We keep getting asked by scaffold hirers for a swivel coupler, the fitting that joins two tubes at whatever angle the job needs, mostly a diagonal brace to an upright. Both tubes are standard 48.3 mm to EN 39. The upright is usually already standing and fixed at both ends, so the coupler has to go on from the side. The scaffolder is up there with one free hand and a 22 mm spanner, and he tightens to 50 Nm. Nothing should drop off while he handles it.

It has to carry a working load of 6 kN along either tube without slipping or bending, and it mustn't come apart below 14 kN. Keep the tube axes less than 90 mm apart, or the joint twists the frame. The two halves must turn right round on each other by hand. It lives outdoors all year, gets thrown off lorries and lies in mud. Men carry these by the bagful, so I want it at 1.7 kg or less.

Plan on 200,000 a year. This is a cheap product and hirers compare prices, so cost matters a lot, but they won't buy again if it bends. We're a normal metal fittings maker: presses, welding, machining, forging, heat treatment and assembly in house or close by, with the usual casting, plating, galvanising and fastener suppliers.

The designer's answer:

**What the spanner and the tubes ask for**

The coupler is two tube clamps that turn on each other. Two loads size it: the tightening, which every clamp sees every time, and the 6 kN that passes from one tube to the other.

I start with the nut. A 1/2-13 UNC thread is 12.7 mm across. With a torque factor of about 0.22, 50 Nm gives 50 / (0.22 x 0.0127) = 18 kN in the bolt. The tube lies about midway between hinge and bolt. The bolt pulls at 68 mm from the hinge and the tube pushes back at about 35 mm, so the tube is squeezed with 18 x 68 / 35 = 35 kN. It is gripped on two sides, so 6 kN needs a friction coefficient of only 6 / 70 = 0.09.

**One nut for each tube**

A loose cap on two bolts would squeeze hardly any harder at the same torque, and it would give the scaffolder four nuts to tighten and a cap to drop. I take a hinged cap and one bolt that swings on an eye. The bolt swings out of an open slot in the cap's toe, and the cap folds back 94° from its place on the tube, until its heel meets the saddle. The saddle's seat wraps less than half the tube, so the tube goes straight in from the side. With the tube held, about 20 mm stays open between toe and ears, so the nut always squeezes the tube and never the ears.

The slot is open, so the nut must not slide off its end. It has a 25 mm collar that sits in a shallow round pocket, with a raised lip at the toe's end. Slackening the nut a little lifts the collar over the lip.

**Forged or pressed**

Pressed sheet would be lighter. But the bolt pulls at least 10 mm outside the tube's seat, which bends the toe with 18 kN x 10 mm = 180 Nm. A flat strip 40 mm wide and 5 mm thick has a section modulus of 167 mm³ and would see about 1,080 MPa. It would need deep folded flanges, and those are the edges that get dented when couplers are thrown. I choose drop forgings, the saddle in C45 and the cap in 41Cr4, quenched and tempered. The cap is 10 mm thick at its crown and about 13.5 mm under the nut. At 400,000 of each forging a year the dies pay, and both clamps use the same saddle and cap.

The dies set the shapes. Flanks have at least 5° of draft from the parting line, and corners are rounded. The gap between the ears, the fork and the toe slot are forged too, narrowest at the parting line, so nothing is milled from solid there. The hinge needs parallel faces, so one broach stroke brings the lug to 14.5 mm and another brings the fork to 15.2 mm. Cross holes are drilled at 10.4 mm. Hot-dip zinc of 70 microns takes 0.28 mm of the hinge's 0.7 mm play and leaves about 0.2 mm on each side. The seats have a radius of 24.25 mm, 0.1 mm over the tube's, for the same reason. Shallow grooves in the cap's seat run round the tube and leave ribs against sliding along it.

**Bolt, nut and pins**

The bolt is class 8.8. Its thread has 92 mm² of stress area and a proof load of about 53 kN, three times the tightening force. An M10 would do at 50 Nm, but a man who leans on the spanner to 80 Nm would put 36 kN in it, over its proof load of about 34 kN. The thread is rolled, so the plain shank is 11.4 mm. The eye is an upset 20 mm ball with flats 14 mm apart. Beside its hole it keeps 109 mm², more than the thread.

The nut is cold formed with its collar in one piece, 22 mm across flats and 17 mm high. The height gives soft steel enough thread.

One rivet serves both cross joints of each clamp, 800,000 a year. The bolt's pin is the worse loaded. The forged gap widens to about 16 mm at the pin, so the load from the ears acts well outside the eye, and the bending moment is 9 kN x 9.1 mm = 82 Nm. On a 10 mm shank that is 830 MPa. Soft steel would bend, so the shank is boron steel, induction hardened, and the tail stays soft for forming. The heads stand 35.8 mm apart, so they keep the pin in without pinching the fork on its lug.

**The joint between the clamps**

The heads of the swivel have to lie under the tubes. With a 14 mm bolt, an ordinary nut 13 mm high and 2 mm of thread standing out of it, on the same 7.5 mm floor, both seats would rise until the axes stood about 94 mm apart. A rivet with low heads fits in 7 mm. But a plain rivet set directly on the saddles swells in its hole and clamps them, and then nothing turns.

So the rivet has a shoulder. Its 14 mm shank is 15.9 mm long and passes two floors of 7.5 mm each. A 10.4 mm tenon goes on through an M10 washer, and the tail is formed on that washer, against the shoulder. The 0.9 mm of end play is fixed by the shank, not by the riveter. Zinc on four faces leaves about 0.6 mm. The washer is needed for its width too: the 16 mm tail alone would overlap the 14.5 mm hole by only 0.75 mm all round.

At 6 kN the shank shears at 6,000 / 154 = 39 MPa. The load also tilts the saddles, because it acts 39 mm from the boss faces. If the tubes took none of that tilt, the rivet would be pulled with 6 x 39 / 13.8 = 17 kN, where 13.8 mm is the radius of the boss's flat. That is 200 MPa in the tenon.

**Putting it together**

The swivel goes first, while both seats are open to the riveter: two saddles boss to boss, rivet, washer, tail. Then I finish one clamp after the other: the bolt's eye goes between the ears and is riveted, the cap's fork goes over the lug and is riveted, and the nut goes on last, collar first, before a press crushes the bolt's last thread. The washer is the only piece bought as a standard part. The threads are oiled and both clamps tried on a gauge tube.

**Against the brief**

The model that follows doesn't have a stronger tail and washer on the swivel rivet yet, or a lighter saddle, or the bolts' crushed last thread. Tail, washer and the strength of the bolt's pin hold up its release, and so does the weight until it is down or the buyer takes it.

- Fits 48.3 mm tube, from the side: met; the cap opens 94°.
- 22 mm spanner: met, the nut is 22 mm across flats. One free hand: not shown. Cap and bolt swing freely, so closing them round an upright has to be tried one-handed.
- 50 Nm: the bolt has ample margin. Its pin sees 830 MPa, and 830 x 80 / 50 = 1,330 MPa if he leans on the spanner to 80 Nm, so the pin's hardness or diameter must be settled for that before release. I estimate 340 MPa at the root of the cap's fork against a yield of 660, to be tested. The saddle, cut by the swivel's hole and recess, has still to be worked out for the tightening and the 6 kN together.
- 6 kN without slipping or bending: to be tested. The swivel rivet sees 39 MPa in shear and at worst 200 MPa in the tenon, but I have not worked out the saddles under this load, and slip rests on friction.
- 14 kN without coming apart: missed for now. With no help from the tubes the tenon would see about 40 kN, which is about the limit of soft steel. The rivet is therefore of the pivot rivets' boron steel, to be hardened up to its tail. But the tail stays soft, and round the tenon it would see 40,000 / (π x 10.4 x 3.5) = 350 MPa in shear, where such steel stands about 300. Tail and washer have to be worked out for more than that pull. Whether the hardness can end within the tenon's 2 mm, so that the tail still forms without cracking, has to be tried.
- Axes under 90 mm: met, 78 mm with all the play taken up.
- Turns right round: met, as long as no loose bolt hangs back past the bosses; they hold the rest of the saddles apart.
- Nothing drops off: met once the bolt's last thread is crushed. All else is riveted, but the nut could be run off a plain bolt's end, about 15 turns from tight. So the last thread is crushed once the nut is on, which costs a press stroke and isn't in the model yet. Of the 12 mm of thread that stand out of the tight nut, that takes about 3; the other 9 let the collar clear the lip, which needs less than 5.
- 1.7 kg: just missed. The steel weighs 1.70 kg and the zinc adds about 25 g. I keep the steel because the cap's arch needs it. At least 15 g must come off each saddle once its stresses are worked out; if they forbid it, will the buyer take 1.73 kg?
- Outdoors and thrown about: to be tested. The forgings carry 70 microns of zinc, but bolts, nuts and rivets only 12, so those will rust first.
- 200,000 a year: the processes suit it. Price: not costed; it has to be, and compared with what hirers pay now, before the dies are ordered.

Two more trade-offs. At 80 Nm the root of the cap's fork would see 340 x 80 / 50 = 544 MPa. As thick as this, C45 is sure of only 430 MPa even when quenched and tempered, and would take a set. So the cap is of 41Cr4, with 660 MPa, at the price of dearer steel and a furnace run; its test must go up to 80 Nm. The seats touch a new tube along lines and bed in at the first tightening, so the nut may want a second pull.

design.py (build123d, millimetres) builds the pieces and their assembly, and ends with product, the parts list, where each made piece names the folder of its shop programs. Its other words: bodies: what moves as one, the first standing still; joins: how the copies of a body hold; joints: a tree, each at 0 in the pose drawn; stops: copies that meet at the end of a range; order: each copy with the way it comes from, and how far; show: about six seconds of the product at work; stands: false if it is held, hung or bolted down; mounted: what a wall, door or bench holds; set: formed after fitting; carries: the load of its use; yearly: how many are made in a year; spec: the ratings, loads, sizes and flows of such a product.

FILE: design.py
"""Drop-forged swivel scaffold coupler: two hinged tube clamps, riveted boss to boss."""
from math import radians, tan

from build123d import *


# A clamp has its boss face at z = 0 and its tube along y; the bolt is at -x, the hinge at +x.
TUBE_D = 48.3  # EN 39 scaffold tube
SEAT_R, SEAT_Z = TUBE_D / 2 + 0.1, 14.5  # seats for that tube, with room for the zinc; lowest point of the saddle's seat
HINGE, PIVOT = Vector(35, 0, 30), Vector(-35.5, 0, 22.5)
CLAMPED = 11  # tilt of cap and bolt when they hold a tube

# Both forgings. An outline is a list of corners (x, z, radius), a parting line a list of (x, z, width).
# A back is the angle at which it leaves the parting line, and the radius and angle of its rounding.
# A gap is the outline of its root, its width at the parting line, and the radius of its inside corners.
DRAFT, FLANK_H = 5, 32
EDGE_R, CREASE_R = 2, 4
FLASH_H, FLASH_W = 0.25, 1.2  # the ridge that trimming leaves
REACH = 50  # beyond the sides of either forging
RIM_R, TOE_RIM_R = 1.5, 1  # round the forged gaps and pockets; less where the nut bears
LUG_W, FORK_W, BROACH_R = 14.5, 15.2, 1.5  # the hinge's parallel faces, with room for the zinc, and the radius at their roots
PIN_HOLE, GRIP = 10.4, 35.8  # cross holes, and the width between the rivet's heads

# Saddle
SADDLE_OUTLINE = [(-49.5, 17, 3), (-27, 4.5, 50), (25, 4.5, 5), (30, 11.5, 5), (22.5, 31.5, 2.2), (-23.5, 33, 9), (-41.5, 33, 8)]
LUG_OUTLINE = [(18, 5.5, 3), (36, 6.5, 40), (49.5, 15.5, 4), (47.5, 33, 5), (39, 42, 8), (27.5, 39.5, 8)]
SADDLE_PARTING = [(-54, 21, 33), (-36, 14, 35.5), (-18, 11.5, 39), (0, 10.5, 41), (18, 10.5, 39), (36, 13, 35.5), (54, 20, 33)]
SADDLE_BACK, LUG_BACK = (8, 14, 45), (42, 30, 18)
LUG_FORGED_W, SHOULDER_TILT, SHOULDER_X = 19.5, 20.5, 31.3  # the lug's flanks are broached along the shoulder
BOSS_D, BOSS_H, BOSS_DRAFT = 30, 8, 28  # its upper part lies inside the back
EAR_GAP = [(-22.5, -2), (-25, 12, 10), (-23.5, 24, 2.5), (-5, 35)], 14.8, 3
SWIVEL_HOLE, RECESS_D, RECESS_Z = 14.5, 21, 7.5
RECESS_FORGED_D, RECESS_STOCK, RECESS_DRAFT = 21.5, 1.2, 7

# Cap, about its hinge
CAP_OUTLINE = [(-85.5, 14, 3.5), (-57, 11.5, 3), (-13.5, 10, 10), (-5, -12.5, 9.5), (15.5, -3.5, 3), (15, 1.5, 3),
               (-31, 41, 27), (-62.5, 26.5, 22), (-75.5, 26.5, 1), (-77, 28, 2.5), (-82, 28, 4)]
CAP_PARTING = [(-90, 14.5, 31), (-72, 20, 39.5), (-54, 26, 44), (-36, 30, 41), (-18, 24.5, 38), (0, 9.5, 36), (18, -3.5, 34)]
CAP_BACK = (8, 17, 60)
CAP_SEAT = (Vector(0, 0, SEAT_Z + TUBE_D - SEAT_R) - HINGE).rotate(Axis.Y, -CLAMPED)
CAP_PIVOT = (PIVOT - HINGE).rotate(Axis.Y, -CLAMPED)  # where the bolt's eye lies when a tube is held
FORK_GAP = [(-25, 5), (-8, 9, 2), (-5.5, 13.5, 4), (-7.5, 35)], 12, 3
FORK_TILT, FORK_ROOT_X = -30, -13  # the fork is broached along its root
TOE_GAP = [(-40, 3), (-58.8, 17, 2.5), (-59.5, 24, 10), (-58, 40)], 14, 6.5
NUT_SEAT_D, NUT_SEAT_Z, NUT_SEAT_DRAFT = 26, 26, 20  # pocket that keeps the tight nut on the toe
GROOVES, GROOVE_PITCH, GROOVE_R, GROOVE_DEPTH = 8, 4.5, 3, 0.4  # they leave the gripping ribs

# Eye bolt and collar nut, 1/2-13 UNC
THREAD_D, PITCH = 12.7, 25.4 / 13
SHANK_D = THREAD_D - 0.65 * PITCH  # the blank of a rolled thread
BOLT_L, THREAD_L, TIP_CHAMFER = 76, 50, 1.2
EYE_D, EYE_W, NECK_R = 20, 14, 2
NUT_AF, NUT_CORNERS, NUT_H = 22, 24.4, 17  # for a 22 mm spanner
NUT_CHAMFER, MOUTH_CHAMFER = 1.3, 0.5
COLLAR_D, COLLAR_H, COLLAR_R = 25, 3, (1.2, 0.5)

# Rivets: made head, shank and tail, each as (diameter, length)
SWIVEL_PLAY = 0.45  # between the bosses, and again under the made head; zinc takes a third of it
WASHER_D, WASHER_BORE, WASHER_T = 20, 10.5, 2  # ISO 7089 M10
PIVOT_RIVET = (14, 3.5), (10, GRIP), (14, 3.5)
# The swivel rivet has a tenon before its tail. The tail clamps the washer on the shoulder, so the shank's length sets the play.
SWIVEL_RIVET = (20, 4.5), (14, 2 * (RECESS_Z + SWIVEL_PLAY)), (WASHER_BORE - 0.1, WASHER_T), (16, 3.5)
HEAD_R, TAIL_CHAMFER = 0.8, 1.5


def cross_section(width, back):
    """Across a forging, widest at its parting line: drafted toward the seat, rounded toward the back."""
    crease = width / 2, CREASE_R * tan(radians(back[0] - DRAFT) / 2)
    with BuildSketch() as cross:
        with BuildLine():
            flank = PolarLine(crease, FLANK_H, -90 - DRAFT)
            belly = JernArc(crease, Vector(0, 1).rotate(Axis.Z, back[0]), *back[1:])
            Polyline(flank @ 1, (0, (flank @ 1).Y), (0, (belly @ 1).Y), belly @ 1)
        make_face()
        fillet(cross.vertices().sort_by(Axis.X)[-1], CREASE_R)
        mirror(about=Plane.YZ)
    return cross.sketch


def side_view(corners, seat=None):
    """An outline with its corners rounded, less the tube's seat."""
    with BuildSketch(Plane.XZ) as side:
        Polygon(*[corner[:2] for corner in corners], align=None)
        if seat:
            with Locations((seat.X, seat.Z)):
                Circle(SEAT_R, mode=Mode.SUBTRACT)
        for x, z, radius in [corner for corner in corners if len(corner) == 3]:
            fillet(side.vertices().sort_by_distance((x, z))[0], radius)
    return side.sketch


def stations(parting, up=1):
    """Planes across a parting line, each with the width there; up is 1 if the back is above, else -1."""
    return [(Plane((x, 0, z), x_dir=(0, up, 0), z_dir=(1, 0, 0)), width) for x, z, width in parting]


def forged(side, parting, back, up):
    """A side view between drafted flanks."""
    with BuildPart() as body:
        for plane, width in stations(parting, up):
            with BuildSketch(plane):
                add(cross_section(width, back))
        loft()
        extrude(side, REACH, both=True, mode=Mode.INTERSECT)
        fillet(body.edges(Select.NEW), EDGE_R)
    return body.part


def flash_line(side, parting):
    """The trimmed ridge along both flanks."""
    with BuildPart() as flash:
        for plane, width in stations(parting):
            with BuildSketch(plane):
                crest, foot = width / 2 + FLASH_H, width / 2 - 2 * FLASH_H
                Polygon((crest, 0), (foot, FLASH_W), (foot, -FLASH_W), align=None)
        loft()
        extrude(offset(side, -0.9 * EDGE_R, mode=Mode.PRIVATE), REACH, both=True, mode=Mode.INTERSECT)
        mirror(about=Plane.XZ)
    return flash.part


def gap(root, width, radius, parting, way):
    """What the dies keep free between two prongs, drafted both ways from the parting line; way is 1 if it opens toward +x, else -1."""
    mouth = [(way * 2 * REACH, root[-1][1]), (way * 2 * REACH, -REACH / 2), (root[0][0], -REACH / 2)]
    with BuildPart() as room:
        for plane, _ in stations(parting):
            with BuildSketch(plane) as waist:
                Trapezoid(width + 2 * REACH * tan(radians(DRAFT)), REACH, 90 - DRAFT, align=(Align.CENTER, Align.MAX))
                mirror(about=Plane.XZ)
                fillet(waist.vertices().group_by(Axis.Y)[1], CREASE_R)
        loft()
        extrude(side_view([*root, *mouth][::-way]), REACH, both=True, mode=Mode.INTERSECT)
        x, z, _ = root[1]
        fillet([room.edges(Select.NEW).sort_by_distance((x, y, z))[0] for y in (-width / 2, width / 2)], radius)
    return room.part


def pocket(x, z, diameter, draft):
    """What a die keeps free above a round, flat floor."""
    with BuildPart() as room:
        with BuildSketch(Plane.XY.offset(z)), Locations((x, 0)):
            Circle(diameter / 2)
        extrude(amount=SEAT_R, taper=-draft)
        fillet(room.edges().sort_by(Axis.Z)[0], EDGE_R)
    return room.part


def broached(tilt, x, width, places):
    """What a broach takes away from x outward; it runs along z, with the forging tilted about y."""
    with BuildPart() as room:
        with BuildSketch(Plane(Rot(0, -tilt, 0))), Locations(*[(x + REACH / 2, y) for y in places]):
            RectangleRounded(REACH, width, BROACH_R)
        extrude(amount=REACH, both=True)
    return room.part


def saddle_forging():
    side = side_view(SADDLE_OUTLINE, Vector(0, 0, SEAT_Z + SEAT_R))
    with BuildPart() as forging:
        add(forged(side, SADDLE_PARTING, SADDLE_BACK, -1))
        with BuildSketch():
            Circle(BOSS_D / 2)
        extrude(amount=BOSS_H, taper=-BOSS_DRAFT)
        fillet(forging.edges(Select.NEW) + forging.faces().sort_by(Axis.Z)[0].edges(), EDGE_R)
        add(forged(side_view(LUG_OUTLINE), [(x, z, LUG_FORGED_W) for x, z, _ in SADDLE_PARTING], LUG_BACK, -1))
        fillet(forging.edges(Select.NEW), EDGE_R)
        add(gap(*EAR_GAP, SADDLE_PARTING, -1), mode=Mode.SUBTRACT)
        fillet(forging.edges(Select.NEW), RIM_R)
        add(pocket(0, RECESS_Z + RECESS_STOCK, RECESS_FORGED_D, RECESS_DRAFT), mode=Mode.SUBTRACT)
        fillet(forging.edges(Select.NEW), RIM_R)
        add(flash_line(side, SADDLE_PARTING))
    return forging.part


def make_saddle():
    with BuildPart() as saddle:
        add(saddle_forging())
        add(broached(SHOULDER_TILT, SHOULDER_X, LUG_W, (-LUG_W, LUG_W)), mode=Mode.SUBTRACT)
        with Locations(*[Plane(at, z_dir=(0, 1, 0)) for at in (PIVOT, HINGE)]):
            Hole(PIN_HOLE / 2)
        with Locations((0, 0, RECESS_Z + SEAT_R)):
            CounterBoreHole(SWIVEL_HOLE / 2, RECESS_D / 2, SEAT_R)
    return saddle.part


def cap_forging():
    side = side_view(CAP_OUTLINE, CAP_SEAT)
    with BuildPart() as forging:
        add(forged(side, CAP_PARTING, CAP_BACK, 1))
        add(pocket(CAP_PIVOT.X, NUT_SEAT_Z, NUT_SEAT_D, NUT_SEAT_DRAFT), mode=Mode.SUBTRACT)
        fillet(forging.edges(Select.NEW), RIM_R)
        add(gap(*TOE_GAP, CAP_PARTING, -1), mode=Mode.SUBTRACT)
        fillet(forging.edges(Select.NEW), TOE_RIM_R)
        add(gap(*FORK_GAP, CAP_PARTING, 1), mode=Mode.SUBTRACT)
        fillet(forging.edges(Select.NEW), RIM_R)
        with BuildSketch(Plane(CAP_SEAT)), Locations((SEAT_R + GROOVE_DEPTH - GROOVE_R, 0)):
            with GridLocations(0, GROOVE_PITCH, 1, GROOVES):
                Circle(GROOVE_R)
        revolve(axis=Axis(CAP_SEAT, (0, 1, 0)), mode=Mode.SUBTRACT)
        add(flash_line(side, CAP_PARTING))
    return forging.part


def make_cap():
    with BuildPart() as cap:
        add(cap_forging())
        add(broached(FORK_TILT, FORK_ROOT_X, FORK_W, (0,)), mode=Mode.SUBTRACT)
        with Locations(Plane.XZ):
            Hole(PIN_HOLE / 2)
    return cap.part


def bolt_blank():
    with BuildPart() as blank:
        Sphere(EYE_D / 2)
        with BuildSketch():
            Circle(SHANK_D / 2)
        extrude(amount=BOLT_L)
        fillet(blank.edges(Select.NEW), NECK_R)
        chamfer(blank.edges().sort_by(Axis.Z)[-1], TIP_CHAMFER - (THREAD_D - SHANK_D) / 2)
    return blank.part


def make_eye_bolt():
    with BuildPart() as bolt:
        with BuildSketch(Plane.XY.offset(BOLT_L)):
            Circle(THREAD_D / 2)
        extrude(amount=-THREAD_L)
        chamfer(bolt.edges().sort_by(Axis.Z)[-1], TIP_CHAMFER)
        add(bolt_blank())
        Box(2 * EYE_D, EYE_W, 3 * BOLT_L, mode=Mode.INTERSECT)
        with Locations(Plane.XZ):
            Hole(PIN_HOLE / 2)
    return bolt.part


def nut_blank():
    with BuildPart() as blank:
        with BuildSketch(Plane.XZ) as half:
            Rectangle(COLLAR_D / 2, COLLAR_H, align=Align.MIN)
            for corner, radius in zip(half.vertices().group_by(Axis.X)[-1].sort_by(Axis.Y), COLLAR_R):
                fillet(corner, radius)
            with Locations((0, COLLAR_H / 2)):
                Rectangle(NUT_CORNERS / 2, NUT_H - COLLAR_H / 2, align=Align.MIN)
        revolve()
        chamfer(blank.edges().sort_by(Axis.Z)[-1], NUT_CHAMFER)
    return blank.part


def make_collar_nut():
    with BuildPart() as nut:
        add(nut_blank())
        with BuildSketch(Plane.XY.offset(COLLAR_H)):
            Circle(COLLAR_D)
            RegularPolygon(NUT_AF / 2, 6, major_radius=False, mode=Mode.SUBTRACT)
        extrude(amount=NUT_H, mode=Mode.SUBTRACT)
        Hole(THREAD_D / 2)
        chamfer(nut.edges(Select.LAST).filter_by(GeomType.CIRCLE), MOUTH_CHAMFER)
    return nut.part


def rivet(head, shank, *rest):
    """A rivet along z, with the middle of its shank at the origin and its made head below."""
    with BuildPart() as pin:
        z = -shank[1] / 2 - head[1]
        for d, length in head, shank, *rest:
            with Locations((0, 0, z + length / 2)):
                Cylinder(d / 2, length)
            z += length
        fillet(pin.edges().sort_by(Axis.Z)[0], HEAD_R)
        chamfer(pin.edges().sort_by(Axis.Z)[-1], TAIL_CHAMFER)
    return pin.part


def make_pivot_rivet():
    return rivet(*PIVOT_RIVET)


def make_swivel_rivet():
    return rivet(*SWIVEL_RIVET)


def make_swivel_washer():
    with BuildPart() as washer:
        with BuildSketch():
            Circle(WASHER_D / 2)
            Circle(WASHER_BORE / 2, mode=Mode.SUBTRACT)
        extrude(amount=WASHER_T)
    return washer.part


CAP_TILT, BOLT_TILT, NUT_Z = (-7.8, -1.5), (4, 7), (52, 53.5)
CENTRE = Pos(0, 0, max(width for *_, width in CAP_PARTING) / 2 + FLASH_H) * Rot(-90, 0, 0)
SADDLES = [CENTRE * Rot(0, 180, 0), CENTRE * Pos(0, 0, SWIVEL_PLAY)]
CAPS = [place * Pos(HINGE) * Rot(0, tilt, 0) for place, tilt in zip(SADDLES, CAP_TILT)]
BOLTS = [place * Pos(PIVOT) * Rot(0, tilt, 0) for place, tilt in zip(SADDLES, BOLT_TILT)]
NUTS = [place * Pos(0, 0, z) for place, z in zip(BOLTS, NUT_Z)]
PINS = [place * Pos(at) * Rot(turn, 0, 0) for at in (PIVOT, HINGE) for place, turn in zip(SADDLES, (-90, 90))]

if __name__ == "__main__":
    saddle, cap, bolt, nut, pin = make_saddle(), make_cap(), make_eye_bolt(), make_collar_nut(), make_pivot_rivet()
    assembly = Compound(children=[
        *[place * saddle for place in SADDLES],  # Saddle
        *[place * cap for place in CAPS],  # Cap
        *[place * bolt for place in BOLTS],  # Eye bolt
        *[place * nut for place in NUTS],  # Collar nut
        *[place * pin for place in PINS],  # Pivot rivet
        SADDLES[0] * Pos(0, 0, -SWIVEL_PLAY) * make_swivel_rivet(),  # Swivel rivet-1
        SADDLES[0] * Pos(0, 0, RECESS_Z) * make_swivel_washer(),  # Swivel washer-1
    ])

# Travel: the cap from the ears until its heel meets the saddle, the bolt from the other clamp to the end of the clamped toe's slot.
CAP_SHUT, CAP_OPEN = -7.8, 105
BOLT_OUT, BOLT_IN, BOLT_CLEAR = -152, 13.5, -70
NUT_DOWN, NUT_TIGHT = (31.8, 38.2), NUT_SEAT_Z - CAP_PIVOT.Z  # on the empty cap; on a tube
CLAMPS = list(enumerate(("front", "rear")))


def joint(name, kind, on, place, axis, span, **more):
    return {"name": name, "type": kind, "on": on, "moves": name, "at": place.position, "axis": axis.direction, "range": span, **more}


def turned(k, z):
    """Degrees that nut k turns to stand z from its bolt's eye."""
    return (z - NUT_Z[k]) / PITCH * 360


def both(name, value, pose):
    """Joint values that bring a piece of both clamps to the same tilt."""
    return {f"{side} {name}": value - pose[k] for k, side in CLAMPS}


# Each rivet is counted with the piece under its tail, though it is free to turn there too
bodies = {"front saddle": ["Saddle-1", "Pivot rivet-1", "Swivel rivet-1", "Swivel washer-1"], "rear saddle": ["Saddle-2", "Pivot rivet-2"]}
# Swivel, caps and bolts swing freely. In use the tubes hold the swivel, and each tight nut its cap and bolt
# The bolts' last thread, crushed once the nuts are on, isn't drawn; without it the nuts come off
joints = [{"name": "swivel", "type": "hinge", "on": "front saddle", "moves": "rear saddle", "at": CENTRE.position, "axis": [0, 1, 0], "holds_by": "hand"}]
joins = [["Swivel rivet-1", "Swivel washer-1", "stake"]]
order = [{"put": ["Saddle-1"]}, {"put": ["Saddle-2"], "from": [0, 1, 0], "travel": 20},
         {"put": ["Swivel rivet-1"], "from": [0, 1, 0], "travel": 60}, {"put": ["Swivel washer-1"], "from": [0, -1, 0], "travel": 40}]
stops = []
for k, side in CLAMPS:
    saddle_n, cap_n, bolt_n, nut_n, bolt_pin_n = (f"{name}-{k + 1}" for name in ("Saddle", "Cap", "Eye bolt", "Collar nut", "Pivot rivet"))
    cap_pin_n = f"Pivot rivet-{k + 3}"
    bodies |= {f"{side} cap": [cap_n, cap_pin_n], f"{side} bolt": [bolt_n], f"{side} nut": [nut_n]}
    joins += [[bolt_pin_n, saddle_n, "stake"], [cap_pin_n, cap_n, "stake"]]
    joints += [
        joint(f"{side} bolt", "hinge", f"{side} saddle", BOLTS[k], BOLTS[k].y_axis, [BOLT_OUT - BOLT_TILT[k], BOLT_IN - BOLT_TILT[k]],
              holds_by="hand", after={f"{side} cap": CLAMPED - CAP_TILT[k]}),
        joint(f"{side} cap", "hinge", f"{side} saddle", CAPS[k], CAPS[k].y_axis, [CAP_SHUT - CAP_TILT[k], CAP_OPEN - CAP_TILT[k]],
              holds_by="hand", after={f"{side} bolt": BOLT_CLEAR - BOLT_TILT[k]}),
        joint(f"{side} nut", "screw", f"{side} bolt", NUTS[k], NUTS[k].z_axis, [turned(k, NUT_DOWN[k]), turned(k, BOLT_L)], pitch=PITCH, comes_out=True)]
    stops += [{"joint": f"{side} cap", "at": tilt - CAP_TILT[k], "between": [cap_n, saddle_n]} for tilt in (CAP_SHUT, CAP_OPEN)]
    stops += [{"joint": f"{side} bolt", "at": BOLT_OUT - BOLT_TILT[k], "between": [bolt_n, f"Saddle-{2 - k}"]},
              {"joint": f"{side} bolt", "at": BOLT_IN - BOLT_TILT[k], "between": [bolt_n, cap_n]},
              {"joint": f"{side} nut", "at": turned(k, NUT_DOWN[k]), "between": [nut_n, cap_n]}]
    order += [{"put": [bolt_n], "from": BOLTS[k].z_axis.direction, "travel": 30},
              {"put": [bolt_pin_n], "from": -PINS[k].z_axis.direction, "travel": 50},
              {"put": [cap_n], "from": BOLTS[k].z_axis.direction, "travel": 70},
              {"put": [cap_pin_n], "from": -PINS[k].z_axis.direction, "travel": 50},
              {"put": [nut_n], "from": BOLTS[k].z_axis.direction, "travel": 30}]

product = {
    "name": "Swivel scaffold coupler",
    "yearly": 200000,
    "pieces": {
        "Saddle": {"folder": "saddle", "material": "steel C45", "finish": "galvanised steel"},
        "Cap": {"folder": "cap", "material": "steel 41Cr4", "finish": "galvanised steel"},
        "Eye bolt": {"folder": "eye_bolt", "material": "bolt steel 23MnB4", "finish": "zinc steel",
                     "threads": [{"male": True, "d": THREAD_D, "pitch": PITCH, "from": [0, 0, BOLT_L], "to": [0, 0, BOLT_L - THREAD_L]}]},
        "Collar nut": {"folder": "collar_nut", "material": "cold-heading steel C10C", "finish": "zinc steel",
                       "threads": [{"male": False, "d": THREAD_D, "pitch": PITCH, "from": [0, 0, 0], "to": [0, 0, NUT_H]}]},
        "Pivot rivet": {"folder": "pivot_rivet", "material": "bolt steel 23MnB4", "finish": "zinc steel", "set": True},
        "Swivel rivet": {"folder": "swivel_rivet", "material": "bolt steel 23MnB4", "finish": "zinc steel", "set": True},
        "Swivel washer": {"bought": "ISO7089 M10"}},
    "bodies": bodies, "joins": joins, "joints": joints, "stops": stops, "order": order,
    "show": [{"move": both("bolt", BOLT_CLEAR, BOLT_TILT), "seconds": 0.8},
             {"move": both("cap", 90, CAP_TILT), "seconds": 1},
             {"move": {"swivel": 90}, "seconds": 1.2},
             {"move": both("cap", CLAMPED, CAP_TILT), "seconds": 1},
             {"move": both("bolt", CLAMPED, BOLT_TILT), "seconds": 0.8},
             {"move": {f"{side} nut": turned(k, NUT_TIGHT) for k, side in CLAMPS}, "seconds": 1.5}],
    "stands": False,
    "mounted": ["Saddle-1"],  # the front saddle and its cap grip the scaffold's upright together
    "carries": [{"on": ["Saddle-2"], "newtons": 6000}],  # working load along the second tube, which saddle and cap share
    "spec": {"grams": 1700, "loads": [{"joint": f"{side} nut", "newton_metres": 50} for _, side in CLAMPS]},
}
